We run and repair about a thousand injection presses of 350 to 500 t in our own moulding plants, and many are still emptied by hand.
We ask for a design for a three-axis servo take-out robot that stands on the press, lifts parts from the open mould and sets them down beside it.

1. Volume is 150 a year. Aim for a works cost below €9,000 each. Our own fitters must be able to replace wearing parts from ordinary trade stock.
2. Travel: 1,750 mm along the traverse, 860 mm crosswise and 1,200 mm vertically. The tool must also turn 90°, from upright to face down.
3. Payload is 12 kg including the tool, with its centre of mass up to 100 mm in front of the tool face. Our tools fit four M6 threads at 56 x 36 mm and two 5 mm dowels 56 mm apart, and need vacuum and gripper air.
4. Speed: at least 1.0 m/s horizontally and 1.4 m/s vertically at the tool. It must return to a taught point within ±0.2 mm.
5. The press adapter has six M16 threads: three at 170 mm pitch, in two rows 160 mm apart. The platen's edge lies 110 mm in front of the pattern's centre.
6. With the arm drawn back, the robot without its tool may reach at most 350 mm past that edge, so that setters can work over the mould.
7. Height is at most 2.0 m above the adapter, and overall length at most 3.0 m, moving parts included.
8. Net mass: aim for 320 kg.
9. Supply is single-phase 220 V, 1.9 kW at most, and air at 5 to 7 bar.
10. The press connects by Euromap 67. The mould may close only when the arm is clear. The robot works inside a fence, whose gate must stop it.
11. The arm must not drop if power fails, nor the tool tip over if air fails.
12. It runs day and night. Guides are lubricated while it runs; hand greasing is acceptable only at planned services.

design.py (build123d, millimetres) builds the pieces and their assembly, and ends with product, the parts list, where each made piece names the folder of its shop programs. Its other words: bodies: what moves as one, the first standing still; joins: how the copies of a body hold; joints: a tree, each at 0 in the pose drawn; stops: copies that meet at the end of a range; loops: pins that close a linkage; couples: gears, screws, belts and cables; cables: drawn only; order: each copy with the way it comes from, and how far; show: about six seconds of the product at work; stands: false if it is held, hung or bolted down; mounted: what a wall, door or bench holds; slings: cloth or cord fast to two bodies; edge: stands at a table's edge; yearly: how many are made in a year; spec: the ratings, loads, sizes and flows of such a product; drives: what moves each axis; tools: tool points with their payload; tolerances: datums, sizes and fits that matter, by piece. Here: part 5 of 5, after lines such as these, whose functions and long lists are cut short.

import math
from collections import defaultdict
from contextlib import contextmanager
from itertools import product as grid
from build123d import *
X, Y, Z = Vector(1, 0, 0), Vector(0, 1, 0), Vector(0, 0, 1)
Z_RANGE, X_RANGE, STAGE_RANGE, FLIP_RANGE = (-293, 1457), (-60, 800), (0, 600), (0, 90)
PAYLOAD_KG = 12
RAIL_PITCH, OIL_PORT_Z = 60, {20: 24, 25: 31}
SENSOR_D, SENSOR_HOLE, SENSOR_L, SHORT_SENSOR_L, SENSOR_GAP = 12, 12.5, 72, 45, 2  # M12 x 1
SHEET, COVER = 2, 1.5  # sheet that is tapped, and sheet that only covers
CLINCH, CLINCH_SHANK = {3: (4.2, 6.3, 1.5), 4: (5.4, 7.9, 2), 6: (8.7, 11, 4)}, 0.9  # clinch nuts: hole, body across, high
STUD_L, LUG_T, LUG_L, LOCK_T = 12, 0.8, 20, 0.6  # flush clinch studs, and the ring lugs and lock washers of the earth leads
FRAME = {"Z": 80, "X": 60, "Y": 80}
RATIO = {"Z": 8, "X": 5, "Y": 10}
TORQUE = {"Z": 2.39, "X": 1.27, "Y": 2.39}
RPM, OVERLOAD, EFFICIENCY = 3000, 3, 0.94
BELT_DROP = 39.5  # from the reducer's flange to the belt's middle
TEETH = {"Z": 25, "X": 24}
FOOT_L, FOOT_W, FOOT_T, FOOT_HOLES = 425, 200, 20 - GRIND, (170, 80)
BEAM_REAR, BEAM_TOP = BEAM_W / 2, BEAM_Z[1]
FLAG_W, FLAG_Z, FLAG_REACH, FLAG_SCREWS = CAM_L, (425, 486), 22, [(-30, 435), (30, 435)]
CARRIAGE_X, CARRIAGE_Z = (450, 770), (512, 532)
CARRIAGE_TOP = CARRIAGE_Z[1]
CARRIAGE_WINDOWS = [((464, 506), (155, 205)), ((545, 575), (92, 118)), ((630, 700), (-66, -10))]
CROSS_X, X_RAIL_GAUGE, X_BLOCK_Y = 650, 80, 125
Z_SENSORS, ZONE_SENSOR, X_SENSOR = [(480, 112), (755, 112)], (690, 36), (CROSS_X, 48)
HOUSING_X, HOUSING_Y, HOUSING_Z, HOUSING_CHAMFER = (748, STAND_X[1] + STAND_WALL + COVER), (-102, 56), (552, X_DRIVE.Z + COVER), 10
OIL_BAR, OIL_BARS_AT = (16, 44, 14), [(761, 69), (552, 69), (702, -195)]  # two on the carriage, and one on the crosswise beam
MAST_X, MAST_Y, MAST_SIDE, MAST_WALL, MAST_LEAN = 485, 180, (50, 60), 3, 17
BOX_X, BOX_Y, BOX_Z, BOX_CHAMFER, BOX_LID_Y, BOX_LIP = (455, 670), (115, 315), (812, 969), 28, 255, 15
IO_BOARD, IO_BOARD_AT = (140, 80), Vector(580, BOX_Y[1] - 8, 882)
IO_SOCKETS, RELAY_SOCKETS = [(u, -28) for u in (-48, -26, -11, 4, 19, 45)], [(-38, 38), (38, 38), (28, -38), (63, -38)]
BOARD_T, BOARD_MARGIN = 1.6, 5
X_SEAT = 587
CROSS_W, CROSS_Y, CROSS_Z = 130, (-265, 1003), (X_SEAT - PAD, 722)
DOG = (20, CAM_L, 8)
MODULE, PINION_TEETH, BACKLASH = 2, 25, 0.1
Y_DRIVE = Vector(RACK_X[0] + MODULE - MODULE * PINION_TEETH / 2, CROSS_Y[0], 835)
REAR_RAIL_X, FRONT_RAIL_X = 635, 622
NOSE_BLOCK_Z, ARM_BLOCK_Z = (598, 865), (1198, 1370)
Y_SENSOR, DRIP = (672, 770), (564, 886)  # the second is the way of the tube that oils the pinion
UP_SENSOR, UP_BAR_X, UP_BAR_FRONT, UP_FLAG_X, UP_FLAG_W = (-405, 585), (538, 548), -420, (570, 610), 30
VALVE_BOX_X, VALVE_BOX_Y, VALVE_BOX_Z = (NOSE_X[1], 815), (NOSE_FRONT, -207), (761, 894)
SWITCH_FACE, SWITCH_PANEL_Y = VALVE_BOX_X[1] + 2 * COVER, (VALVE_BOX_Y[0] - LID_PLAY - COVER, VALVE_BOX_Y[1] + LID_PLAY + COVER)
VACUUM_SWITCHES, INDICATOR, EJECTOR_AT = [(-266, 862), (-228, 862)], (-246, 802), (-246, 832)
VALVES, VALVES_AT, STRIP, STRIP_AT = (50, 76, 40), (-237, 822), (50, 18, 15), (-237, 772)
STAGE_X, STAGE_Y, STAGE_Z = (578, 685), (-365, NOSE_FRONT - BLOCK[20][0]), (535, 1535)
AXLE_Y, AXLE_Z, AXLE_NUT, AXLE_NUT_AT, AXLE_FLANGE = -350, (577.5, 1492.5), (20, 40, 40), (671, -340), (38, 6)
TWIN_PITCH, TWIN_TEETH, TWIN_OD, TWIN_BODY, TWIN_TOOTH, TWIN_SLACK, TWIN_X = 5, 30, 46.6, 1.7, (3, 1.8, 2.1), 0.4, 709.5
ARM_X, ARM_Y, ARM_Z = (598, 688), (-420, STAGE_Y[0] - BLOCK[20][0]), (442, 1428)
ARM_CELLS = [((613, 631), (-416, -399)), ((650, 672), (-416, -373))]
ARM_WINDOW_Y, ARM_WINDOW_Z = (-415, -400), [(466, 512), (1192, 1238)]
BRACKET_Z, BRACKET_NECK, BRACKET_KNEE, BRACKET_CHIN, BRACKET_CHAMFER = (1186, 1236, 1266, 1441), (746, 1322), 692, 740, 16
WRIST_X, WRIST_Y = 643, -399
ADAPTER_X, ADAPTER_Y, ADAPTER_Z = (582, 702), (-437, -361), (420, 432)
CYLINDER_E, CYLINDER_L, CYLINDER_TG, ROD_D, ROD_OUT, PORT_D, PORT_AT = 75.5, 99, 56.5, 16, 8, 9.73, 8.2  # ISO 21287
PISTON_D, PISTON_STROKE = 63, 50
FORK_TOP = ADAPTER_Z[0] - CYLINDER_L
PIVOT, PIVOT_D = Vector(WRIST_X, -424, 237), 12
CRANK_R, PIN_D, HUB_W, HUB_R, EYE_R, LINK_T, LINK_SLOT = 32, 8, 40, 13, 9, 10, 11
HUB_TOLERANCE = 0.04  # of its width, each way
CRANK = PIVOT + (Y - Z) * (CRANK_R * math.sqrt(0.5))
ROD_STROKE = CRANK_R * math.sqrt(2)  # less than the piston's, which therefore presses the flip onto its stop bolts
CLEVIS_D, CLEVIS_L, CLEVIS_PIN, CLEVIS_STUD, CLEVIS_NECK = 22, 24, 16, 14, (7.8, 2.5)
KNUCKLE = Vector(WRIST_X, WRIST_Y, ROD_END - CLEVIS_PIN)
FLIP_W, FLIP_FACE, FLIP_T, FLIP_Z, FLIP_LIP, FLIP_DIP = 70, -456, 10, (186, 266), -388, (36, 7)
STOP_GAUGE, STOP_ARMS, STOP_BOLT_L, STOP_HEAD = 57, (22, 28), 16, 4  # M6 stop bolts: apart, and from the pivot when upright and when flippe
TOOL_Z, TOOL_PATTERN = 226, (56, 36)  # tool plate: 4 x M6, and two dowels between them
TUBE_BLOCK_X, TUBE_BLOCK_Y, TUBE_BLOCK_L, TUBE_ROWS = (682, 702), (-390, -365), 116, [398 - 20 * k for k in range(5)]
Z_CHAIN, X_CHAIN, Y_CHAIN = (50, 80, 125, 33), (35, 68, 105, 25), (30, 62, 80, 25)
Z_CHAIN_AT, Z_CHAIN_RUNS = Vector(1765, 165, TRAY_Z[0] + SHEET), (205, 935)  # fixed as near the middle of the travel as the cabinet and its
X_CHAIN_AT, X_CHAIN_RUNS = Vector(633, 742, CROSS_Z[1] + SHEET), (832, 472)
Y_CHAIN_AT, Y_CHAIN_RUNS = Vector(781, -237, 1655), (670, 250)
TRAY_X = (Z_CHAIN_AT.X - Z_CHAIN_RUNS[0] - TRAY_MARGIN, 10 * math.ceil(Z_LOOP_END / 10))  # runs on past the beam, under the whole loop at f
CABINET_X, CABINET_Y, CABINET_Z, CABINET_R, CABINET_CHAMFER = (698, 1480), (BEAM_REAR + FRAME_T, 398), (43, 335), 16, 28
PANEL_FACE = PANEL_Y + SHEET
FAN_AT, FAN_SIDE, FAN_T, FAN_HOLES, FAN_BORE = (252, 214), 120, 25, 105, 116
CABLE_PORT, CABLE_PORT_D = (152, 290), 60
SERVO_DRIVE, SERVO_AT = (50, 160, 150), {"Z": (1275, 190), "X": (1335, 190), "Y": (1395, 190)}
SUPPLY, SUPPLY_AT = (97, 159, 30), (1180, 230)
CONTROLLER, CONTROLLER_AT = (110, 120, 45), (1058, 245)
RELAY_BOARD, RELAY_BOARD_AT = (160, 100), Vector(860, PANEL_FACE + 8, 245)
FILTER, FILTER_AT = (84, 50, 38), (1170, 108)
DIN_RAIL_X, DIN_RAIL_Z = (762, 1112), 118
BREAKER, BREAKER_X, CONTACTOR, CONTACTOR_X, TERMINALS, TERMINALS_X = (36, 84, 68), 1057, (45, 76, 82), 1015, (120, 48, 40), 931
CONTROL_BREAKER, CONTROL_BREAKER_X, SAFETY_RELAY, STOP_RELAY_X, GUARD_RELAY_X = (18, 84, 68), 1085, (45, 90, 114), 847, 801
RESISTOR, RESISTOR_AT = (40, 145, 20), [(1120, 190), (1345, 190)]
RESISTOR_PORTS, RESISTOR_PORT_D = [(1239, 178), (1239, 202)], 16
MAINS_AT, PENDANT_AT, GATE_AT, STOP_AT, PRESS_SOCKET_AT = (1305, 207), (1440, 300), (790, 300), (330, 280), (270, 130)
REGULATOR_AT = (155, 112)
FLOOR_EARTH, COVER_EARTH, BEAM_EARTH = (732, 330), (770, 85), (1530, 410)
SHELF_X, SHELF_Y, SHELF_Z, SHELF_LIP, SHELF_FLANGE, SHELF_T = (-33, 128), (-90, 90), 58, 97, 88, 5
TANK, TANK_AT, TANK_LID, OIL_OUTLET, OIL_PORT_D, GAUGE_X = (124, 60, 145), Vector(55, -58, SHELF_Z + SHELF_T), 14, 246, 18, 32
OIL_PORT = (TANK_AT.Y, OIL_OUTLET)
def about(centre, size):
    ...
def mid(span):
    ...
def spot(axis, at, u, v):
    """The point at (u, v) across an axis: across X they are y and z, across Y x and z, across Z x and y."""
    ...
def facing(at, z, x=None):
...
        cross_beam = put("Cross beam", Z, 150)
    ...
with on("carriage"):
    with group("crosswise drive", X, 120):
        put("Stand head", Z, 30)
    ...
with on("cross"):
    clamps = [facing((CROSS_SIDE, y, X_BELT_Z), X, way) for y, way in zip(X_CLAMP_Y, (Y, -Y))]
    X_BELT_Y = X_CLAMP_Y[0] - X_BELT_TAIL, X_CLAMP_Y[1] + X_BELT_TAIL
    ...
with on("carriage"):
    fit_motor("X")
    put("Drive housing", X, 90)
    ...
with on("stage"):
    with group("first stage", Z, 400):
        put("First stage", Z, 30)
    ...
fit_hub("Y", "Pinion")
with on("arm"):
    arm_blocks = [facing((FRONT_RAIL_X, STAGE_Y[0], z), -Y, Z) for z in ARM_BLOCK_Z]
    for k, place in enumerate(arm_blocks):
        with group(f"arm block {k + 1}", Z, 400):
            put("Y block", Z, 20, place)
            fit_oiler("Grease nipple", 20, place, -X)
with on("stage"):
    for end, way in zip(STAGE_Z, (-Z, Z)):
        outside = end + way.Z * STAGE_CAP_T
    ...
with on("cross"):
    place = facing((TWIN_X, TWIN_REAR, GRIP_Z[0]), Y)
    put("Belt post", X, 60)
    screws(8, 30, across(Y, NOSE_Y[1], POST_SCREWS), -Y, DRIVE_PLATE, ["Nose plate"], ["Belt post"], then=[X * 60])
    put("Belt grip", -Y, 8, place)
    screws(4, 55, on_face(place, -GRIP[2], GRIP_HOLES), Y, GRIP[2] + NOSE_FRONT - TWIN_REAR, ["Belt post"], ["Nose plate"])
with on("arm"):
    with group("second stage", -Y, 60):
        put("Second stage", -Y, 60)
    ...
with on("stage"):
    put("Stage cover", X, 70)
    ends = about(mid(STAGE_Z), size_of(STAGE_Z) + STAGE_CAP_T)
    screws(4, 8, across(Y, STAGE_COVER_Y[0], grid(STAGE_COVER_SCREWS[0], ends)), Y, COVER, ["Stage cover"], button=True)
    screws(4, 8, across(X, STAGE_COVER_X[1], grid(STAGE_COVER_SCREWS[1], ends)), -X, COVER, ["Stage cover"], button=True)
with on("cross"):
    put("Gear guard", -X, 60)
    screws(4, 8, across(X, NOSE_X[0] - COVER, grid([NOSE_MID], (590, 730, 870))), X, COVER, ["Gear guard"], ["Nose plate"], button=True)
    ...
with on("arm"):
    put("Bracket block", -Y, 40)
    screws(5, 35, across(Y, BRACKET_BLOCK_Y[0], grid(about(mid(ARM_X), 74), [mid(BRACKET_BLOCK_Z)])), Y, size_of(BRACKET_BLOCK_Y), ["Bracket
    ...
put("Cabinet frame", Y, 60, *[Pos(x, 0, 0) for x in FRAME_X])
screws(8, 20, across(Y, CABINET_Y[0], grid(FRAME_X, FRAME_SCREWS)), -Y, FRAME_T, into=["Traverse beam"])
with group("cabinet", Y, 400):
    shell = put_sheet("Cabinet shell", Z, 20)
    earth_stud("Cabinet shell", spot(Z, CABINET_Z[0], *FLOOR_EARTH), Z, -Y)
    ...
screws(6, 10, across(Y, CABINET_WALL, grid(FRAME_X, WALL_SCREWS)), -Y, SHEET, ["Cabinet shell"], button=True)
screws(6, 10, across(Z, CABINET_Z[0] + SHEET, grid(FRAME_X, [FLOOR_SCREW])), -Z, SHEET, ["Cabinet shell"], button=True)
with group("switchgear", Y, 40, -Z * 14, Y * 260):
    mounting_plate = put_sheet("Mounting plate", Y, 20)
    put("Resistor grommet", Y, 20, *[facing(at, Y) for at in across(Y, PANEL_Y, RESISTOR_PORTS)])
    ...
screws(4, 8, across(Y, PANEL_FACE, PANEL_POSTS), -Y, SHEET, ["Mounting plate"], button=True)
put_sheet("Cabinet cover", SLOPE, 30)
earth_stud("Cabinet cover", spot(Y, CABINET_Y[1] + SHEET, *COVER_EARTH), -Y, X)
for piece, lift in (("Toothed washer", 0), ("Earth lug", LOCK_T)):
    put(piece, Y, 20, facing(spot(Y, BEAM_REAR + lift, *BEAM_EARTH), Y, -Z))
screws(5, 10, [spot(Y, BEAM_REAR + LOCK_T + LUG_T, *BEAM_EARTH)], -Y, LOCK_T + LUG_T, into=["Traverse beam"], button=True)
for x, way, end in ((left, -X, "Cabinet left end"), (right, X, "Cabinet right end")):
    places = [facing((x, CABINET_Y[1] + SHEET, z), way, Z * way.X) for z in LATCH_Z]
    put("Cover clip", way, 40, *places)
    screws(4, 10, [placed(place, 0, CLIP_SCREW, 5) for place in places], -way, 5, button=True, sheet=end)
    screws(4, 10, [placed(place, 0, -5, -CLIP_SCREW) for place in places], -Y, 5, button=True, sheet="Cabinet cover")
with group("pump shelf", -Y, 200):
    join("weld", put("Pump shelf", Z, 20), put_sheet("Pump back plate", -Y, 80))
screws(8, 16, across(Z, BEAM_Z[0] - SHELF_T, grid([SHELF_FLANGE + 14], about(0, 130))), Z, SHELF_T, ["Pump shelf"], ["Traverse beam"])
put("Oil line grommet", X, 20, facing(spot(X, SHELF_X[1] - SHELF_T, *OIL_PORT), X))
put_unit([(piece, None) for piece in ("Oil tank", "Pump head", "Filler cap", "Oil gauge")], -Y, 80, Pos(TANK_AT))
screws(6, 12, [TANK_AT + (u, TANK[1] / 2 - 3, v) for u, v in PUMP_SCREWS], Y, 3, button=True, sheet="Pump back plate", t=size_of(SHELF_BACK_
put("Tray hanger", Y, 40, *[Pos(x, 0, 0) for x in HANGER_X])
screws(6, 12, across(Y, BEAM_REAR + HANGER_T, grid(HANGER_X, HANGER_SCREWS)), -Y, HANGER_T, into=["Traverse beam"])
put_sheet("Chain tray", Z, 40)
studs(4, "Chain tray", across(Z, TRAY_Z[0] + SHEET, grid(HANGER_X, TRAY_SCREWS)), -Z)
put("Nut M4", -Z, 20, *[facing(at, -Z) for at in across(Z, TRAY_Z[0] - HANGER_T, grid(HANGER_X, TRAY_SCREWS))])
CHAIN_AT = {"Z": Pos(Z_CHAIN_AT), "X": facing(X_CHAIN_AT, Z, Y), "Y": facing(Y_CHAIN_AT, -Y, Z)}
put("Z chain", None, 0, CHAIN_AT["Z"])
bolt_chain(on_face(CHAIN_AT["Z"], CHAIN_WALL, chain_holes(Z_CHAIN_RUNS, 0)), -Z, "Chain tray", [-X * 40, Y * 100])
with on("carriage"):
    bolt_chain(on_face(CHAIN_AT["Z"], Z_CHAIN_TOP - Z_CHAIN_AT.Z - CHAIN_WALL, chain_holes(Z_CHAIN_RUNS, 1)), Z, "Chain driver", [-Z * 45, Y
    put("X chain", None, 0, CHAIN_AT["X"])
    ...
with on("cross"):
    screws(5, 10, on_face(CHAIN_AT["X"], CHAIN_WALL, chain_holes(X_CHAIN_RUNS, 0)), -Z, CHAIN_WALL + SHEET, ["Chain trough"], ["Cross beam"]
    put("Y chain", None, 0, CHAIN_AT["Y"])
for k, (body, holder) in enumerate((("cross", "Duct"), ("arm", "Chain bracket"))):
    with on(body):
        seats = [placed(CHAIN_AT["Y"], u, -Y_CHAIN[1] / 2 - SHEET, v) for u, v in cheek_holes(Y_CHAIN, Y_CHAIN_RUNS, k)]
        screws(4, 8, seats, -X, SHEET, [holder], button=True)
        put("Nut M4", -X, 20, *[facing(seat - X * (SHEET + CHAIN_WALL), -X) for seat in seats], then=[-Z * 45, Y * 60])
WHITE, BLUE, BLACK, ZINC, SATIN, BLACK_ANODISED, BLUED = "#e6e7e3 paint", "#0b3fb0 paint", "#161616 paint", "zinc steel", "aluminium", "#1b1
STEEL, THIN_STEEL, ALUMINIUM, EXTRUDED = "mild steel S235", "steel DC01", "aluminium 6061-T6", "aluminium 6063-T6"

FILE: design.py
MADE = [
    (STEEL, WHITE, ["Foot", "Column half", "Gusset", "Heel gusset", "Top plate", "Traverse beam", "Rail seat", "Datum bar", "Pump shelf", "Pump back plate", "Mast foot", "Mast"]),
    (STEEL, BLACK, ["Cabinet frame", "Tray hanger"]),
    (STEEL, BLUED, ["Clamp lid", "Switch dog", "Zone bar", "Nose lug"]),
    (THIN_STEEL, WHITE, ["Cabinet shell", "Cabinet roof", "Cabinet left end", "Cabinet right end", "Cabinet cover", "Resistor hood", "Box body", "Box back", "Chain horn", "Valve box", "Valve box top", "Duct"]),
    (THIN_STEEL, BLUE, ["End cap", "Chain tray", "Drive housing", "Box lid", "Tail cover", "Chain trough", "Gear guard", "Clamp cover", "Switch panel", "Stage cover", "Chain bracket"]),
    (THIN_STEEL, BLACK, ["Chain driver"]),
    ("galvanised steel DX51D", ZINC, ["Switch flag", "Arm flag", "Cable gutter", "Mounting plate"]),
    ("aluminium 5052-H32", BLACK_ANODISED, ["Data plate"]),
    (EXTRUDED, WHITE, ["Cross beam", "Second stage"]),
    (EXTRUDED, SATIN, ["First stage"]),
    (ALUMINIUM, SATIN, ["Belt anchor", "Anchor jaw", "Z idler", "X idler", "Stand head", "Guard post", "Arm lug", "Belt grip", "Belt driver", "Bracket block", "Wrist fork", "Tube block"]),
    (ALUMINIUM, BLACK_ANODISED, ["Carriage plate", "Riser", "Stand base", "Stand wall", "Nose plate", "Belt clamp", "Tension block", "Stop block", "Stage cap", "Wrist adapter", "Flip bracket",
                                 "Jack block", "Switch bar", "Belt post", "Arm foot"]),
    ("steel C45", BLUED, ["Axle nut", "Wrist link", "Clevis"]),
    ("steel C45", "chrome", ["Pivot pin"]),
    ("free-cutting steel 11SMnPb30", BLUED, ["Axle spacer", "Axle stand"]),
    ("phosphor bronze", "bronze", ["Guide ring"]),
    ("FR4", "green plastic", ["Relay board", "IO board"]),
]
DARK, GREY, BRASS, RUBBER = "#1c1c1e plastic", "#b9bcbf plastic", "brass", "black rubber"
# what is sold as one: its name, and each of its parts with finish and grams
BOUGHT = {
    "profile rail and carriage 25, standard, 2160 long, 26.5 kN": {"Z rail": ("#4a4c50 paint", 6910), "Z block": ("#2b2c2e paint", 510)},
    "profile rail and carriage 20, standard, 1240 long, 17.8 kN": {"X rail": ("steel", 2740), "X block": ("#2b2c2e paint", 300)},
    "profile rail and carriage 20, standard, 990 long, 17.8 kN": {"Y rail": ("steel", 2190), "Y block": ("#2b2c2e paint", 300)},
    **{f"planetary reducer 80, {RATIO[axis]}:1, keyed 20 mm shaft, clamp hub for a {FRAME[axis]} mm motor" + (f", for at least 1.7 kN radial load {BELT_DROP} mm from the flange" if axis in TEETH else ""):
       {f"{axis} reducer housing": (SATIN, 1500), f"{axis} reducer output": ("steel", 700), f"{axis} reducer input": ("steel", 250)} for axis in RATIO},
    "AC servo motor 220 V 750 W, 2.39 Nm, 3000 rpm, 17-bit multi-turn absolute encoder with battery": {"Z motor": (BLACK, 2200), "Z motor rotor": ("steel", 700)},
    "AC servo motor 220 V 400 W, 1.27 Nm, 3000 rpm, 17-bit multi-turn absolute encoder with battery": {"X motor": (BLACK, 1050), "X motor rotor": ("steel", 350)},
    "AC servo motor 220 V 750 W, 2.39 Nm, 3000 rpm, 17-bit multi-turn absolute encoder with battery, 24 V spring brake": {"Y motor": (BLACK, 2900), "Y motor rotor": ("steel", 800)},
    "timing pulley HTD 8M x 30, 25 teeth, bore 20 with keyway": {"Z pulley": ("steel", 660)},
    "timing pulley HTD 5M x 25, 24 teeth, bore 20 with keyway": {"X pulley": ("steel", 155)},
    "timing pulley HTD 5M, 30 teeth, bore 28": {"Doubling pulley": (SATIN, 85)},
    "gear rack module 2, 20 x 25, C45, sawn to 120 teeth and drilled": {"Rack": (BLUED, 2660)},
    "spur gear module 2, 25 teeth, 20 wide, C45, bore 20 with keyway, hub cut to 7.5": {"Pinion": (BLUED, 310)},
    "open timing belt HTD 8M x 30, rubber with glass cord, for back idlers from 75 mm, 2.35 m": {"Z belt": (RUBBER, 370), "Z belt loop": (RUBBER, 30)},
    "open timing belt HTD 5M x 25, high-flex steel cord, for back idlers from 50 mm, 1.22 m": {"X belt": (RUBBER, 115), "X belt loop": (RUBBER, 15)},
    "timing belt HTD 1980-5M x 25, steel cord": {"Doubling belt": (RUBBER, 200)},
    "shoulder screw ISO 7379 12 x 30, M10": {"Axle": (BLUED, 49)},
    "parallel key DIN 6885 A 6 x 6 x 20": {"Key": ("steel", 5)},
    "penny washer M6 x 25 x 1.5": {"End washer": (ZINC, 5)},
    "polyurethane buffer 20 x 15, M6 stud": {"Buffer": (RUBBER, 12)},
    "inductive proximity switch M12 x 1, 24 V PNP, 4 mm": {"Proximity switch": ("chrome", 30)},
    "inductive proximity switch M12 x 1, short, 24 V PNP, 4 mm": {"Arm-up switch": ("chrome", 20)},
    "heavy washer DIN 7349 8.4": {"Heavy washer": (ZINC, 9)},
    "rubber plug 12": {"Neck plug": (RUBBER, 1)},
    "cable chain 50 x 80, R125, with end brackets and cable combs": {"Z chain": (DARK, 2190)},
    "cable chain 35 x 68, R105, with end brackets and cable combs": {"X chain": (DARK, 1350)},
    "cable chain 30 x 62, R80, with end brackets and cable combs": {"Y chain": (DARK, 850)},
    "compact air cylinder ISO 21287, bore 63, stroke 50, air-cushioned, magnetic piston": {"Cylinder body": ("#dfe1e3 paint", 880), "Cylinder rod": ("chrome", 230)},
    "reed switch 24 V for air cylinders": {"Reed switch": (GREY, 8)},
    "pilot check valve with exhaust throttle, G1/8 for 6 mm tube": {"Throttle": ("nickel", 38)},
    "push-in fitting M5 for 6 mm tube": {"Push-in fitting": ("nickel", 5)},
    "wrapped bush 8 x 10 x 10": {"Link bush": ("bronze", 2)},
    "flanged composite bush 12 x 14 x 12, flange 20": {"Pivot bush": ("bronze", 5)},
    "valve terminal, four solenoid valves 24 V 0.4 W: one 5/3 with vented centre, three 5/2": {"Valve terminal": (GREY, 350)},
    "plug-in terminal strip, 2 x 8 poles, with screw flanges": {"Terminal strip": (GREY, 20)},
    "vacuum ejector 60 NL/min with silencer": {"Ejector": (DARK, 70)},
    "digital vacuum and pressure switch 24 V": {"Vacuum switch": ("#ececea plastic", 45)},
    "red signal lamp 24 V 0.5 W, square": {"Indicator": ("#c81e1e plastic", 25)},
    "filter regulator G1/4, 10 bar, with venting shut-off valve and digital pressure switch 24 V": {"Air regulator": (SATIN, 400), "Regulator knob": (DARK, 50)},
    "electric oil lubricator 1 l, 24 V 20 W, with timer and gauge": {"Oil tank": ("#4a1c08 plastic", 1100), "Pump head": ("#e3e3df plastic", 600), "Filler cap": ("#e8791c plastic", 20), "Oil gauge": ("chrome", 180)},
    "oil distributor with metering valves": {"Oil distributor": (BRASS, 90)},
    "oil elbow M6 for 4 mm tube": {"Oil elbow": (BRASS, 14)},
    "grease nipple M6, DIN 71412 C, 90 degrees": {"Grease nipple": (ZINC, 9)},
    "AC servo drive 220 V 750 W, 5 A, 15 A peak, with quick-stop input, STO, dynamic brake and brake output": {"Servo drive": (DARK, 1100)},
    "three-axis motion controller 24 V 10 W": {"Controller": (GREY, 450)},
    "two-channel safety relay 24 V, three instant contacts and two that open 0.5 s later": {"Safety relay": (GREY, 360)},
    "enclosed power supply 24 V 150 W": {"Power supply": (SATIN, 480)},
    "mains filter 250 V 16 A": {"Mains filter": (ZINC, 300)},
    "braking resistor 50 ohm 200 W, aluminium clad, with thermal switch": {"Braking resistor": (SATIN, 280)},
    "DIN rail 35 x 7.5": {"DIN rail": (ZINC, 115)},
    "circuit breaker, two poles, C16": {"Breaker": (GREY, 220)},
    "circuit breaker, one pole and neutral, C4": {"Control breaker": (GREY, 120)},
    "contactor 18 A, 24 V coil": {"Contactor": (GREY, 360)},
    "row of 20 rail terminals 2.5 mm2, with earth terminals and end clamps": {"Terminal row": (GREY, 190)},
    "fan 120 x 25, 24 V 3 W": {"Fan": (DARK, 160)},
    "fan filter with louvre, 120": {"Louvre": (DARK, 120)},
    "rubber grommet 60": {"Grommet": (RUBBER, 8)},
    "rubber grommet 16": {"Resistor grommet": (RUBBER, 2)},
    "crimp ring lug M5 for 2.5 mm2": {"Earth lug": (ZINC, 2)},
    "toothed lock washer DIN 6798 A 5.3": {"Toothed washer": (ZINC, 0.3)},
    "rubber grommet 18": {"Oil line grommet": (RUBBER, 2)},
    "cable gland M20 x 1.5 with lock nut": {"Cable gland": (DARK, 12), "Gland nut": (DARK, 3)},
    "emergency stop button 22 mm, two break contacts": {"Stop button": ("#c81e1e plastic", 30), "Stop contacts": (DARK, 35)},
    "Euromap 67 socket, 50 poles, size 32 A": {"Press socket": (GREY, 280)},
    "cover clip, polyamide": {"Cover clip": (DARK, 8)},
}
STANDARD = {"Dowel 8x20": "ISO2338 8x20", "Dowel 8x40": "ISO2338 8x40", "Bearing outer ring": "BEARING 6001", "Bearing inner ring": "BEARING 6001", "Switch nut": "ISO4035 M12x1", "Nut M4": "ISO4032 M4", "Nut M5": "ISO4032 M5",
            "Dowel 4x16": "ISO2338 4x16", "Nut M8": "ISO4032 M8", "Lock nut M6": "ISO4035 M6", "Stop bolt": f"ISO4017 M6x{STOP_BOLT_L}", "Set screw": f"ISO4026 M5x{SET_SCREW_L}",
            "Standoff M3": "STANDOFF M3x10", "Standoff M4": "STANDOFF M4x12", "E-clip": "DIN6799 9",
            **{f"Clinch nut M{d}": f"CLINCH M{d}" for d in CLINCH}, **{f"Stud M{d}": f"STUD M{d}x{STUD_L}" for d in (4, 5)},
            **{name: f"{'ISO7380' if button else 'ISO4762'} M{d}x{long}" for name, (d, long, button) in SCREWS.items()}}
PIECES = {name: {"folder": name.lower().replace(" ", "_"), "material": material, "finish": finish} for material, finish, names in MADE for name in names}
PIECES |= {name: {"bought": sold} | ({"finish": ZINC} if "7380" in sold else {}) for name, sold in STANDARD.items()}
PIECES |= {name: {"bought": sold, "finish": finish, "grams": grams} | ({"material": "rubber"} if finish == RUBBER else {}) for sold, parts in BOUGHT.items() for name, (finish, grams) in parts.items()}
for axis in RATIO:
    PIECES[f"{axis} chain"]["material"] = "PA6-GF30"
has_thread("Clevis", 10, [(0, 0, CLEVIS_NECK[1])], Z, CLEVIS_STUD - CLEVIS_NECK[1], male=True)
for name in PIECES:
    PIECES[name] |= {"threads": THREADS[name]} if THREADS[name] else {}
HUB_SIDES = [[x, PIVOT.Y, PIVOT.Z - BUSH_FLANGE / 2] for x in about(WRIST_X, HUB_W)]  # where the pivot bushes' flanges seat


def joint(name, kind, carrier, moves, at, axis, span=None):
    return {"name": name, "type": kind, "on": carrier, "moves": moves, "at": list(at), "axis": list(axis)} | ({"range": list(span)} if span else {})


def spindle(body, carrier, place):
    return joint(body, "hinge", carrier, body, place.position, up_of(place))


CARRIER = {"Z": "carriage", "X": "carriage", "Y": "cross"}
JOINTS = [joint("Z", "slide", "frame", "carriage", (mid(CARRIAGE_X), 0, BEAM_TOP), X, Z_RANGE),
          joint("X", "slide", "carriage", "cross", (CROSS_X, 0, CROSS_Z[0]), -Y, X_RANGE),
          joint("Y", "slide", "cross", "stage", (REAR_RAIL_X, STAGE_Y[1], mid(NOSE_BLOCK_Z)), -Z, STAGE_RANGE),
          joint("Y doubled", "slide", "stage", "arm", (FRONT_RAIL_X, STAGE_Y[0], mid(ARM_BLOCK_Z)), -Z, STAGE_RANGE),
          joint("C", "hinge", "arm", "flip", PIVOT, X, FLIP_RANGE),
          joint("rod", "slide", "arm", "rod", (WRIST_X, WRIST_Y, FORK_TOP), Z, (0, ROD_STROKE)),
          joint("link", "hinge", "rod", "link", KNUCKLE, X),
          *[spindle(f"{axis} {part}", CARRIER[axis], DRIVE_AT[axis]) for axis in RATIO for part in ("shaft", "rotor")],
          *[spindle(f"{axis} idler {k + 1}", "carriage", DRIVE_AT[axis] * Pos(u, v, -BELT_DROP)) for axis in TEETH for k, (u, v) in enumerate(idler_spots(axis))],
          *[spindle(body, "stage", facing((TWIN_X, AXLE_Y, z), X)) for body, z in zip(("lower pulley", "upper pulley"), AXLE_Z)]]
COUPLES = [*[{"follows": f"{axis} idler {k}", "drive": axis, "between": [f"{axis} idler-{k}", f"{axis} belt-1"], "friction": True} for axis in TEETH for k in (1, 2)],
           *[{"follows": f"{axis} shaft", "drive": f"{axis} idler 1", "between": [f"{axis} pulley-1", f"{axis} idler-1"], "belt": f"{axis} belt loop-1", "crossed": True} for axis in TEETH],
           {"follows": "Y shaft", "drive": "Y", "ratio": 360 / (math.pi * MODULE * PINION_TEETH), "between": ["Pinion-1", "Rack-1"]},
           *[{"follows": f"{axis} rotor", "drive": f"{axis} shaft", "ratio": RATIO[axis], "between": [f"{axis} reducer input-1", f"{axis} reducer output-1"], "unit": True} for axis in RATIO],
           {"follows": "lower pulley", "drive": "Y", "between": ["Doubling pulley-1", "Belt grip-1"], "belt": "Doubling belt-1"},
           {"follows": "upper pulley", "drive": "lower pulley", "between": ["Doubling pulley-2", "Doubling pulley-1"], "belt": "Doubling belt-1"},
           {"follows": "Y doubled", "drive": "lower pulley", "between": ["Belt grip-2", "Doubling pulley-1"], "belt": "Doubling belt-1"}]


def servo(axis, radius):
    newtons = TORQUE[axis] * RATIO[axis] * EFFICIENCY / radius * 1000
    return {"joint": axis, "by": [f"{axis} motor-1", f"{axis} motor rotor-1"], "rated": round(newtons), "peak": round(OVERLOAD * newtons),
            "speed": round(RPM / 60 / RATIO[axis] * 2 * math.pi * radius), "brake": axis == "Y"}


# The wrist's torque follows its crank: at 6 bar it presses the upright tool on its stops with 45 N m (38 at 5 bar) and the flipped one with 37, and gives 56 half way.
# Rated is the least of these, and peak the pull half way
PISTON_PULL = 0.6 * math.pi * (PISTON_D ** 2 - ROD_D ** 2) / 4
LINK_LEAN = (KNUCKLE.Y - CRANK.Y) / (KNUCKLE.Z - CRANK.Z)
FLIP_TORQUE = [round(PISTON_PULL * lever / 1000) for lever in (ROD_STROKE / 2 * (1 - LINK_LEAN), CRANK_R)]
DRIVES = [servo("Z", pitch_radius("Z")), servo("X", pitch_radius("X")), servo("Y", MODULE * PINION_TEETH / 2),
          {"joint": "C", "by": ["Cylinder body-1", "Cylinder rod-1"], "rated": FLIP_TORQUE[0], "peak": FLIP_TORQUE[1], "speed": 120}]


# ---------------------------------------------------------------- cables and tubes
def route(body, r, *points):
    """Way-points along straight legs, with a bend of radius r at each corner."""
    points = [Vector(p) for p in points]
    legs = [(b - a).normalized() for a, b in zip(points, points[1:])]
    way = [(points[0], legs[0])]
    for p, a, b in zip(points[1:], legs, legs[1:]):
        cut_off = r * math.tan(math.radians(a.get_angle(b)) / 2)
        way += [(p - a * cut_off, a), (p + b * cut_off, b)] if cut_off > 0.5 else []
    return [[body, list(p), list(heading)] for p, heading in way + [(points[-1], legs[-1])]]


CHAINS = {"Z": (Z_CHAIN, Z_CHAIN_RUNS), "X": (X_CHAIN, X_CHAIN_RUNS), "Y": (Y_CHAIN, Y_CHAIN_RUNS)}


def in_chain(axis, side, out, bodies, back=False):
    """Way-points in a chain, on the bodies of its fixed end, its bend and its moving end."""
    sizes, runs = CHAINS[axis]
    bend = math.pi * sizes[2]
    at = lambda s: placed(CHAIN_AT[axis], chain_place(sizes, runs, s, out)[0], side, chain_place(sizes, runs, s, out)[1])
    stations = [(bodies[0], 0), *[(bodies[1], runs[0] + bend * k / 4) for k in range(5)], (bodies[2], sum(runs) + bend)]
    way = [[body, list(at(s)), list((at(s + 0.1) - at(s - 0.1)).normalized() * (-1 if back else 1))] for body, s in stations]
    return way[::-1] if back else way


def cable(d, *runs, finish=RUBBER):
    points = [p for run in runs for p in run]
    return {"d": d, "finish": finish, "through": [p for p, before in zip(points, [None] + points) if not before or math.dist(p[1], before[1]) > 0.5]}


LANE, RED_TUBE, OIL_TUBE, EARTH_LEAD = 10.5, "#d8261c plastic", "#e6e0b8 plastic", "#8fb81e plastic"
LEAD_STRAIGHT = 15  # so far a lead runs straight out of the cabinet, and into the traverse chain
Z_FIXED, Z_MOVING = Vector(Z_CHAIN_AT.X - Z_CHAIN_RUNS[0], Z_CHAIN_AT.Y, Z_CHAIN_AT.Z + Z_CHAIN[0] / 2), Vector(Z_CHAIN_END, Z_CHAIN_AT.Y, Z_CHAIN_TOP - Z_CHAIN[0] / 2)
X_FIXED, X_MOVING = X_CHAIN_AT + (0, -X_CHAIN_RUNS[0], X_CHAIN[0] / 2), Vector(X_CHAIN_AT.X, X_CHAIN_AT.Y - X_CHAIN_RUNS[1], X_CHAIN_TOP - X_CHAIN[0] / 2)
UNDER_PLATE, VALVE_FOOT = CARRIAGE_Z[0] - 18, Vector(VALVE_BOX_X[0] + 30, VALVES_AT[0], VALVES_AT[1] - VALVE_ROW / 2)

VACUUM_PORT, EJECTOR_INLET = [spot(X, SWITCH_FACE - COVER - 10, *EJECTOR_AT) + shift for shift in ((0, 0, 9), (0, 20, -9))]


def drive_plug(axis, k):
    """From below: motor, mains and resistor, encoder, control."""
    return Vector(SERVO_AT[axis][0], PANEL_FACE + SERVO_DRIVE[2] + PLUG_H, SERVO_AT[axis][1] + SERVO_DRIVE[1] * (k - 1.5) / 4)


def controller_plug(k):
    return Vector(CONTROLLER_AT[0], PANEL_FACE + CONTROLLER[2] + PLUG_H, CONTROLLER_AT[1] + CONTROLLER[1] * (k - 1.5) / 4)


def motor_socket(axis, k):
    return placed(MOTOR_AT[axis], *motor_sockets(axis)[k])


def to_carriage(d, plug, out, lane):
    """From a plug in the cabinet, through the grommet and the traverse chain; a lane is so many steps to the rear and down."""
    shift = Vector(0, lane[0], -lane[1]) * LANE
    port = spot(X, CABINET_X[1] + LEAD_STRAIGHT, *CABLE_PORT) + shift
    x = max(plug.X, SERVO_AT["Z"][0] - 20)
    return route("frame", 3 * d, plug, (plug.X, out, plug.Z), (x, out, port.Z), (x, port.Y, port.Z), port, Z_FIXED + shift - X * LEAD_STRAIGHT, Z_FIXED + shift) + through_z_chain(lane)


def through_z_chain(lane):
    return in_chain("Z", lane[0] * LANE, lane[1] * LANE, ("frame", "frame", "carriage"))


def under_plate(lane):
    end = Z_MOVING + Vector(0, *lane) * LANE
    return [end, end - X * 12, Vector(end.X - 48, end.Y, UNDER_PLATE + lane[1] * LANE)]


def up_the_mast(lane):
    low, u = under_plate(lane), MAST_X - lane[1] * LANE
    y = MAST_Y + lane[0] * LANE - 4
    return [*low, (u + 80, low[-1].Y, low[-1].Z), (u, y, low[-1].Z), (u, y, MAST_Z[0]), (u, y + MAST_SHIFT + 2, MAST_Z[1] + 8)]


def over_to_cross(d, start, k):
    """From inside the raised box through the crosswise chain, in lane k."""
    side = 11 * (k - 2)
    end, y = X_MOVING + X * side, X_MOVING.Y - 55 - side
    return route("carriage", 3 * d, *start, (Vector(start[-1]).X, y, end.Z), (end.X, y, end.Z), end) + in_chain("X", -side, 0, ("cross", "carriage", "carriage"), True), X_FIXED + X * side

def servo_lead(axis, k, d, lane):
    """The power lead (0) or the encoder lead (1) of a motor."""
    trunk, socket = to_carriage(d, drive_plug(axis, 2 * k), PANEL_FACE + 215 - 25 * k, lane), motor_socket(axis, k)
    if axis == "Z":
        low, (x, y) = under_plate(lane), (mid(CARRIAGE_WINDOWS[1][0]) + 6 - 12 * k, mid(CARRIAGE_WINDOWS[1][1]))
        return cable(d, trunk, route("carriage", 3 * d, *low, (x + 60, low[-1].Y, low[-1].Z), (x, low[-1].Y, UNDER_PLATE), (x, y, UNDER_PLATE), (x, y, CARRIAGE_TOP + 60), socket - Z * 50, socket), finish=(RED_TUBE, RUBBER)[k])
    if axis == "X":
        end, x, y = Z_MOVING + Vector(0, *lane) * LANE, HOUSING_X[1] - 12 - 9 * k, HOUSING_Y[1] + 14
        return cable(d, trunk, route("carriage", 3 * d, end, (x, end.Y, end.Z), (x, end.Y - 36, end.Z), (x, y, HOUSING_Z[0] + 30), (x, y, HOUSING_Z[1] + 10), socket - Z * 40, socket))
    over, end = over_to_cross(d, up_the_mast(lane), k)
    turn = end.Y - 50 - 15 * k
    return cable(d, trunk, over, route("cross", 3 * d, end, (end.X, turn, end.Z), (end.X, turn, socket.Z), socket - Y * 35, socket), finish=(RED_TUBE, RUBBER)[k])


def to_valves(d, start, k):
    """The signal cable (2) to the terminal strip, or the air (3) to the valves."""
    over, end = over_to_cross(d, start, k)
    foot = VALVE_FOOT + Y * 14 if k == 3 else strip_pole(0) + X * 4
    return over + route("cross", 3 * d, end, (end.X, foot.Y, end.Z), (foot.X, foot.Y, end.Z), foot)


def strip_pole(k):
    return spot(X, VALVE_BOX_X[0] + SHEET + STRIP[2], STRIP_AT[0] + 3.5 * (k - 3.5), STRIP_AT[1])


def to_strip(k, *way):
    """The lead of a switch on the nose, over the crosswise beam and up to the terminal strip."""
    end, z = strip_pole(k), VALVE_BOX_Z[0] - 13
    return cable(4, route("cross", 12, *way, (Vector(way[-1]).X, end.Y, z), (end.X + 14, end.Y, z), end + X * 14, end))


def oil_nozzle(bar, k):
    """The two way-points by which a tube leaves a distributor: three nozzles are on its side, and three on its top."""
    ends = [(OIL_NOZZLES[0] + run, OIL_BAR[2] / 2) if k < 3 else (0, OIL_NOZZLES[1] + run) for run in (0, 13)]
    return [placed(OIL_BARS[bar], x, OIL_ROW[k % 3], z) for x, z in ends]


def oil_line(body, nozzle, elbow, *way):
    """From a distributor to the elbow of a guide block."""
    x, y, z = ELBOW_MOUTH
    return cable(4, route(body, 12, *oil_nozzle(*nozzle), *way, *[placed(AT["Oil elbow"][elbow], x + run, y, z) for run in (13, 0)]), finish=OIL_TUBE)


def arm_line(k, end, heading, finish):
    """A line from the ejector (0) or the valves through the vertical chain and down inside the second stage."""
    side, row, half = 6.5 * (k - 3.1), k // 2 - 1.5, k % 2 - 0.5
    chain = in_chain("Y", side, 0, ("cross", "stage", "arm"))
    first, last, y = Vector(chain[0][1]), Vector(chain[-1][1]), mid(ARM_WINDOW_Y) + 6.5 * half
    valve = VALVE_FOOT + (7 * row, 7 * half - 6, VALVE_ROW) if k else VACUUM_PORT
    high, low = mid(ARM_WINDOW_Z[1]) + 7 * row, mid(ARM_WINDOW_Z[0]) - 7 * row
    x = mid(ARM_CELLS[1][0]) - 4.5 * row
    down = route("arm", 18, last, (last.X, y, BRACKET_NECK[1]), (BRACKET_NECK[0] + k, y, high), (x, y, high), (x, y, low), (ARM_X[1] + 2, y, low))
    bow = Vector(ARM_X[1] + 22 + k, end.Y + 16 + k, (end.Z + 2 * ADAPTER_Z[0]) / 3 - 10)
    return cable(6, route("cross", 18, valve, valve + Z * 22, first - Z * 40, first), chain, down, [["arm", list(bow), [0, 0.35, -1]], ["arm", list(end), list(heading)]], finish=finish)


def patch(d, a, b, out):
    """A lead in the cabinet between two terminals that face the rear."""
    a, b = Vector(a), Vector(b)
    return cable(d, route("frame", 3 * d, a, (a.X, PANEL_FACE + out, a.Z), (b.X, PANEL_FACE + out, b.Z), b))


def pole(x, size, side):
    return Vector(x, PANEL_FACE + 0.7 * size[2], DIN_RAIL_Z + side * 0.385 * size[1])


def lead_in(d, start, heading, end, out):
    """A lead from a part in the cabinet's wall to a terminal that faces the rear."""
    start, end = Vector(start), Vector(end)
    return cable(d, route("frame", 3 * d, start, start + heading, (end.X, PANEL_FACE + out, end.Z), end))


FILTER_FACE, SUPPLY_POLES = spot(Y, PANEL_FACE + FILTER[2], *FILTER_AT), spot(Y, PANEL_FACE + SUPPLY[2] - 12, SUPPLY_AT[0], SUPPLY_AT[1] - SUPPLY[1] / 2 + 7)
IO_PLUGS = [IO_BOARD_AT + (u, -BOARD_T - 10, v) for u, v in IO_SOCKETS]
RELAY_PLUGS = [RELAY_BOARD_AT + (u, BOARD_T + 10, -v) for u, v in RELAY_SOCKETS]
OIL_IN, AIR_OUT = spot(X, TANK_AT.X + GAUGE_X + OIL_NOZZLE, *OIL_PORT), Vector(CABINET_X[1] + SHEET + 32, REGULATOR_AT[0] + 46, REGULATOR_AT[1])
AIR_LANE, OIL_LANE, BUS_LANE = (1, 1), (-2, 0), (1, 0)
OIL_LOW, OIL_HIGH = CARRIAGE_TOP + OIL_BAR[2] / 2, X_SEAT - OIL_PORT_Z[20]  # the two levels of the tubes on the carriage
OIL_OVER, OIL_ON_CROSS = over_to_cross(4, [*oil_nozzle(1, 0), (519, 113, 548), (560, 113, 548), (560, 113, 500), (MAST_X + 5, 196, 500), (MAST_X + 5, 196, MAST_Z[0]), (MAST_X + 5, 196 + MAST_SHIFT, MAST_Z[1] + 8)], 4)
STOP_POLES, GUARD_POLES = [[[pole(x + 8 * (k - 2), SAFETY_RELAY, side) for k in range(5)] for side in (1, -1)] for x in (STOP_RELAY_X, GUARD_RELAY_X)]  # upper and lower row
PRESS_PINS = spot(X, CABINET_X[0] + 16, *PRESS_SOCKET_AT)
WRIST_ENDS = [(Vector(mid(TUBE_BLOCK_X), TUBE_BLOCK_Y[1] + FITTING_H, z), -Y) for z in TUBE_ROWS] + [(placed(cylinder, x + 20, y + 10, z), -X) for x, y, z in CYLINDER_PORTS] + [(placed(cylinder, 0, CYLINDER_E / 2, CYLINDER_L / 2), -Y)]
FLOOR_LUG, COVER_LUG, BEAM_LUG = [placed(place, LUG_L, 0, 2.8) for place in AT["Earth lug"]]
EARTH_POLES = [pole(TERMINALS_X - 57 + 6 * k, TERMINALS, -1) for k in range(4)]

# Supply rails.
#   220 V, 50/60 Hz, 9 A: mains gland - breaker C16 - filter - contactor - terminals in 3 x 2.5 mm2, and on to each servo drive (15 A peak) in 3 x 1.5 mm2.
#   The power supply has its own breaker C4, and 3 x 0.75 mm2 behind it.
#   The controller eases the accelerations until the drives together draw at most 1,700 W, losses included, and never limits their braking; the power supply takes up to 176 W more.
#   24 V, 6.3 A, from the power supply: controller, safety relays, relay board, IO board, contactor coil, Y brake (0.5 A), valves, switches, lamp, fan, lubricator.
#   Earth: mains gland - earth terminals on the DIN rail, which bond the mounting plate - a lead each to the cabinet's shell, its cover and the beam.
#   Air, 5 to 7 bar: shut-off valve and regulator - 10 mm tube through the Z and X chains - valve terminal - wrist cylinder, ejector and five tool lines
#   (vacuum from the ejector, blow, gripper shut, gripper open, and steady air). One pressure switch watches the vacuum, one the gripper, and the regulator's
#   the supply: under 5 bar the controller halts the axes. The check valve in each port of the wrist opens only while the other line has pressure, so the wrist stays if the air fails.
#   Oil: lubricator - 4 mm tube through the Z chain - two distributors for the Z and X blocks - X chain - a third for the nose's blocks and the pinion.
#   The second stage's two blocks have nipples that point to the arm's open left side.
# The Z and Y drives brake into the two resistors under the hood (2 x 1.5 mm2, and two cores for a thermal switch in series with the contactor's coil), the X drive into its own.
# Plugs and the ties that relieve the cables at the chains' end combs and in the gutter are not drawn
# Each motor has a power lead (4 x 1.5 mm2; on Y two more cores for the brake, from its drive's brake output) and an encoder lead from its drive.
# The encoders keep their count without power, so no axis is homed, and the controller brakes each axis before the end of its stroke.
# The end switches guard against a wrong zero or soft limit, and leave the whole stroke free. Each comes on a braking distance before the buffer: if the count disagrees there,
# or the axis is not yet slowing, the drive quick-stops. It goes off again just past the stroke, ahead of the buffer: that is the limit. An axis that is switched on over a cam, or whose count disagrees, only creeps.
# The six proximity switches, two reed switches, vacuum switches, lamp and valves hang on the IO board, those of the arm through the terminal strip in the valve box.
# The board's bus cable carries 24 V, RS-485, SAFE and CLEAR. CLEAR is live while the arm is up or the carriage is outside the press, and alone feeds the relays that let the mould close.
# Stop circuit, category 1 to EN 60204-1. Two channels of the stop relay run through the stop button, the pendant's stop and the press's (Euromap 67 ZA1/ZC1, ZA2/ZC2);
# two of the guard relay through the press's guards (ZA3/ZC3, ZA4/ZC4) and the fence gate. The two relays' contacts lie in series.
#   After 0.5 s they drop the STO inputs and the contactor, and the Y brake closes by its springs. If the mains fail, each drive's dynamic brake shorts its motor.
CABLES = [
    *[servo_lead(axis, k, d, lane) for axis, lanes in (("X", ((-1, 1), (-1, 0))), ("Z", ((-1, -1), (0, -1))), ("Y", ((0, 1), (0, 0)))) for k, (d, lane) in enumerate(zip((8, 6), lanes))],
    cable(7, to_carriage(7, controller_plug(0), PANEL_FACE + 100, BUS_LANE), route("carriage", 21, *up_the_mast(BUS_LANE), (MAST_X, BOX_Y[1] - 55, IO_PLUGS[0].Z), IO_PLUGS[0] - Y * 35, IO_PLUGS[0])),
    cable(8, to_valves(8, [IO_PLUGS[5], IO_PLUGS[5] - Y * 80, IO_PLUGS[5] - (60, 80, 0)], 2)),
    cable(10, route("frame", 30, AIR_OUT, AIR_OUT + Y * 38, (AIR_OUT.X, AIR_OUT.Y + 38, Z_FIXED.Z - LANE), (AIR_OUT.X, Z_FIXED.Y + LANE, Z_FIXED.Z - LANE), Z_FIXED + (0, LANE, -LANE)), through_z_chain(AIR_LANE), to_valves(10, up_the_mast(AIR_LANE), 3)),
    cable(4, route("frame", 15, OIL_IN, OIL_IN + X * 47, (200, 66, 262), (700, 66, 318), (1500, 66, 318), Z_FIXED + (-LEAD_STRAIGHT, OIL_LANE[0] * LANE, 0), Z_FIXED + Y * (OIL_LANE[0] * LANE)), through_z_chain(OIL_LANE),
          route("carriage", 12, Z_MOVING + Y * (OIL_LANE[0] * LANE), Z_MOVING + (-14, OIL_LANE[0] * LANE, 0), oil_nozzle(0, 1)[0] + X * 35, oil_nozzle(0, 1)[0]), finish=OIL_TUBE),
    cable(4, route("carriage", 12, *oil_nozzle(0, 4), *oil_nozzle(1, 4)[::-1]), finish=OIL_TUBE),
    *[oil_line("carriage", nozzle, k, *way) for k, (nozzle, way) in enumerate((
        ((1, 2), [(490, 60, OIL_LOW), (490, -70, 546), (441.5, -70, 546)]), ((1, 1), [(441.5, 70, 546)]),
        ((0, 0), [(826, 60, OIL_LOW), (826, -104, OIL_LOW), (778.5, -104, OIL_LOW)]), ((0, 2), [(800, 104, 522)]),
        ((1, 5), [(639, 60, OIL_HIGH)]), ((1, 3), []), ((0, 3), [(719, 60, OIL_HIGH)]), ((0, 5), [])))],
    cable(4, OIL_OVER, route("cross", 12, OIL_ON_CROSS, (OIL_ON_CROSS.X, *tuple(oil_nozzle(2, 0)[0])[1:]), oil_nozzle(2, 0)[0]), finish=OIL_TUBE),
    oil_line("cross", (2, 3), 8, (572, -186, 753), (572, -186, 551), (572, -262, 551)),
    oil_line("cross", (2, 5), 9, (702, -204, 770), (700, -258, 820), (700, -258, 912)),
    cable(4, route("cross", 12, *oil_nozzle(2, 4), (702, -195, 770), (692, -250, 820), (692, -250, DRIP[1]), spot(Y, -250, *DRIP), drip := spot(Y, Y_DRIVE.Y + mid(PINION_SPAN), *DRIP), drip - Z * 26), finish=OIL_TUBE),
    *[arm_line(k, end, heading, RED_TUBE if k in (0, 1, 2, 6) else RUBBER) for k, (end, heading) in enumerate(WRIST_ENDS)],
    *[cable(4, route("carriage", 12, start, start + way * 14, *over, (MAST_X + 12, MAST_Y + v, UNDER_PLATE), (MAST_X + 12, MAST_Y + v, MAST_Z[0]), (MAST_X + 12, MAST_Y + v + MAST_SHIFT, MAST_Z[1]), (plug.X, BOX_Y[1] - 60, plug.Z), plug))
      for start, way, over, v, plug in (
          (Vector(*Z_SENSORS[0], FLAG_Z[1] + SENSOR_GAP + SENSOR_L + 4), Z, [(550, 100, 578), (550, 100, UNDER_PLATE)], -14, IO_PLUGS[1]),
          (Vector(*Z_SENSORS[1], FLAG_Z[1] + SENSOR_GAP + SENSOR_L + 4), Z, [(785, 118, 578), (785, 118, 502), (740, 196, 502)], 16, IO_PLUGS[2]),
          (Vector(*X_SENSOR, CROSS_Z[0] - DOG[2] - SENSOR_GAP - SENSOR_L - 4), -Z, [(622, 50, 485), (600, 52, 502), (570, 125, 502)], -8, IO_PLUGS[3]),
          (Vector(*ZONE_SENSOR, ZONE_TOP + SENSOR_GAP + SENSOR_L + 4), Z, [(668, 64, 556), (590, 84, 548), (570, 100, 548), (570, 100, 500), (540, 150, 500)], -2, IO_PLUGS[4]))],
    to_strip(2, at := spot(Y, STAGE_Y[1] + DOG[2] + SENSOR_GAP + SENSOR_L + 4, *Y_SENSOR), at + Y * 13, at + (45, 13, -20)),
    to_strip(1, at := spot(X, UP_FLAG_X[0] - SENSOR_GAP - SHORT_SENSOR_L - 4, *UP_SENSOR), at - X * 13, at - (13, 0, 29), (534, -380, 556), (534, -246, 556)),
    *[cable(3, route("cross", 9, at, at + X * way, strip_pole(k + 4) + X * 38, strip_pole(k + 4)))
      for k, (at, way) in enumerate((*grid(across(X, SWITCH_FACE - 12, (*VACUUM_SWITCHES, INDICATOR)), [-22]), (VALVE_FOOT + (12, 12, 6), 14)))],
    *[cable(4, route("arm", 12, tap, tap - X * bow, pilot - X * bow, pilot), finish=RED_TUBE) for (a, b), bow in ((AT["Throttle"], 13), (AT["Throttle"][::-1], 18))
      for tap, pilot in [(placed(a, -14, 0, PILOT_PORTS[0]), placed(b, -14, 0, PILOT_PORTS[1]))]],
    cable(6, route("cross", 18, (VALVE_FOOT.X + 12, EJECTOR_INLET.Y, VALVE_FOOT.Z + 6), (EJECTOR_INLET.X, EJECTOR_INLET.Y, VALVE_FOOT.Z + 6), EJECTOR_INLET), finish=RED_TUBE),
    *[cable(4, route("cross", 12, at := spot(X, SWITCH_FACE - 12, *where), at - X * 16, port), finish=RED_TUBE) for where, port in zip(VACUUM_SWITCHES, (VACUUM_PORT + (-9, -8, 0), VALVE_FOOT + (12, 9, VALVE_ROW - 6)))],
    *[cable(2.5, route("arm", 8, at := placed(cylinder, x - 5, y, z - 8 * math.copysign(1, y)), at - X * 9, Vector(at.X - 9, WRIST_ENDS[-1][0].Y + 9, at.Z), WRIST_ENDS[-1][0] + Y * 9, WRIST_ENDS[-1][0] + Y * 18)) for x, y, z in REED_SWITCHES],
    lead_in(10, (*MAINS_AT, CABINET_Z[0] - 30), Z * 80, pole(BREAKER_X, BREAKER, -1), 140),
    lead_in(7, (*PENDANT_AT, CABINET_Z[0] - 30), Z * 60, controller_plug(1), 250),
    lead_in(7, (*GATE_AT, CABINET_Z[0] - 30), Z * 70, GUARD_POLES[1][1], 130),
    lead_in(5, spot(X, CABINET_X[0] + 42, *STOP_AT), X * 40, STOP_POLES[0][0], 150),
    lead_in(10, PRESS_PINS + (0, -20, 12), X * 40, RELAY_PLUGS[0], 130),
    lead_in(8, PRESS_PINS + (0, 0, 12), X * 60, RELAY_PLUGS[2], 150),
    lead_in(6, PRESS_PINS + (0, -10, -12), X * 40, GUARD_POLES[0][0], 135),
    lead_in(7, PRESS_PINS + (0, 20, -12), X * 70, STOP_POLES[1][0], 165),
    cable(4, route("frame", 12, at := Vector(CABINET_X[1] + SHEET + 61, REGULATOR_AT[0], REGULATOR_AT[1] + 16), (at.X, 168, 225), (CABINET_X[1] + LEAD_STRAIGHT, 168, 276), (1428, 168, 276), (1428, 330, 276), controller_plug(3) + (6, 149, 0), controller_plug(3) + X * 6)),
    patch(5, controller_plug(1) - Z * 7, STOP_POLES[0][1], 140),
    patch(4, SUPPLY_POLES + X * 18, GUARD_POLES[0][2], 150),
    patch(6, GUARD_POLES[1][4], STOP_POLES[0][2], 135),
    patch(4, STOP_POLES[0][3], controller_plug(0) + X * 6, 125),
    patch(4, controller_plug(0) - X * 6, RELAY_PLUGS[3] + X * 4, 80),
    *[patch(5, STOP_POLES[1][k + 1], drive_plug(axis, 3) + Z * 8, 200 + 6 * k) for k, axis in enumerate(SERVO_AT)],
    patch(4, SUPPLY_POLES + X * 6, RELAY_PLUGS[3], 105),
    *[cable(4, route("frame", 12, *way, pole_at + Y * (100 + 8 * k), pole_at), finish=EARTH_LEAD) for k, (pole_at, way) in enumerate(zip(EARTH_POLES, (
        [FLOOR_LUG, FLOOR_LUG - Y * 25],
        [COVER_LUG, COVER_LUG + X * 25, COVER_LUG + (160, -50, -20), (EARTH_POLES[1].X, 320, 70)],
        [(*MAINS_AT, CABINET_Z[0] + 14), (*MAINS_AT, 72), (900, 290, 72)],
        [BEAM_LUG, BEAM_LUG - Z * 50, (BEAM_EARTH[0], 140, 272), (1440, 140, 272), (1436, 150, 90), (1400, 250, 62), (900, 305, 62)])))],
    lead_in(3, (CABINET_X[1] - FAN_T, FAN_AT[0] + 55, FAN_AT[1] - 40), -X * 14, SUPPLY_POLES + X * 24, 235),
    patch(10, pole(BREAKER_X, BREAKER, 1), FILTER_FACE - X * 25, 100),
    patch(10, FILTER_FACE + X * 25, pole(CONTACTOR_X, CONTACTOR, 1), 120),
    patch(8, FILTER_FACE + (25, 0, -12), pole(CONTROL_BREAKER_X, CONTROL_BREAKER, -1), 80),
    patch(6.5, pole(CONTROL_BREAKER_X, CONTROL_BREAKER, 1), SUPPLY_POLES - X * 28, 72),
    patch(10, pole(CONTACTOR_X, CONTACTOR, -1), pole(TERMINALS_X + 15, TERMINALS, -1), 100),
    *[patch(8, pole(TERMINALS_X + 15 * k, TERMINALS, 1), drive_plug(axis, 1), 225 + 9 * k) for k, axis in enumerate(SERVO_AT)],
    *[patch(5, controller_plug(2) + Z * (5 * k - 5), drive_plug(axis, 3), 180 + 6 * k) for k, axis in enumerate(SERVO_AT)],
    patch(5, SUPPLY_POLES, controller_plug(3) + Z * 6, 85),
    patch(6, controller_plug(1) + Z * 7, RELAY_PLUGS[1], 85),
    patch(4, STOP_POLES[0][4], pole(CONTACTOR_X - 15, CONTACTOR, 1), 100),
    *[cable(7, route("frame", 21, (x + way * RESISTOR[1] / 2, CABINET_Y[0] - 16, z), (port, CABINET_Y[0] - 16, z), (port, PANEL_FACE + out, z), (plug.X, PANEL_FACE + out, plug.Z), plug))
      for (x, _), (port, z), way, out, plug in zip(RESISTOR_AT, RESISTOR_PORTS[::-1], (1, -1), (186, 194), [drive_plug(axis, 1) + Z * 9 for axis in "ZY"])],
    cable(5, route("frame", 15, at := TANK_AT + (48, 0, HEAD_TOP), at + Z * 20, OIL_IN + (47, 0, -4), (200, 70, 255), (700, 66, 310), (1520, 66, 310), (1520, 135, 300), (1400, 135, 300), (1180, 165, 318), (1190, 190, 200), SUPPLY_POLES + (12, 30, 0), SUPPLY_POLES + X * 12)),
]

product = {
    "name": "Three-axis servo take-out robot for injection moulding machines",
    "yearly": 150,
    "pieces": PIECES,
    "bodies": dict(BODIES),
    "joins": JOINS,
    "joints": JOINTS,
    "loops": [{"between": ["link", "flip"], "at": list(CRANK), "axis": list(X)}],
    "stops": [{"joint": "C", "at": FLIP_RANGE[0], "between": ["Flip bracket-1", "Stop bolt-1"]}, {"joint": "C", "at": FLIP_RANGE[1], "between": ["Stop bolt-3", "Wrist fork-1"]}],
    "couples": COUPLES,
    "slings": [["Z chain-1", "frame", "carriage"], ["X chain-1", "carriage", "cross"], ["Y chain-1", "cross", "arm"]],  # link chains that roll, and never come taut
    "drives": DRIVES,
    "tools": [{"on": "Flip bracket-1", "at": [WRIST_X, FLIP_FACE, TOOL_Z], "payload_kg": PAYLOAD_KG}],
    "tolerances": {"Flip bracket": {"datums": [HUB_SIDES[0], list(PIVOT), list(CRANK - X * LINK_SLOT)], "features": [{"at": HUB_SIDES[1], "place": HUB_TOLERANCE}]}},
    "cables": CABLES,
    "order": ORDER,
    "show": [{"move": {"X": 550}, "seconds": 0.8}, {"move": {"Y": 580}, "seconds": 0.9}, {"move": {"X": 440}, "seconds": 0.4}, {"move": {"X": 550}, "seconds": 0.4},
             {"move": {"Y": 0}, "seconds": 0.9}, {"move": {"Z": 1100, "X": 250, "C": 90}, "seconds": 1.2}, {"move": {"Y": 450}, "seconds": 0.7},
             {"move": {"Y": 0}, "seconds": 0.7}, {"move": {"Z": 0, "X": 0, "C": 0}, "seconds": 1.2}],
    "stands": False,
    "mounted": ["Foot-1"],  # bolted on the press's fixed platen, inside a fence whose gate lies in the stop circuit: belts and pinion run open
    "edge": [0, -1, FOOT_W / 2 + 10],  # the platen's edge, in front of which the arm goes down into the mould
    "spec": {"size": [TRAY_X[1] - SHELF_X[0], None, None], "grams": 320000, "volts": 220, "watts": 1900,
             # the compressed-air line where it passes a made piece; the rest of the air runs in tubes and bought units
             "flows": [{"of": "air", "bar": 7, "in": [mid(TUBE_BLOCK_X), TUBE_BLOCK_Y[1] + 12, TUBE_ROWS[0]], "out": [mid(TUBE_BLOCK_X), TUBE_BLOCK_Y[0] - 12, TUBE_ROWS[0]], "bore": 2}]},
}
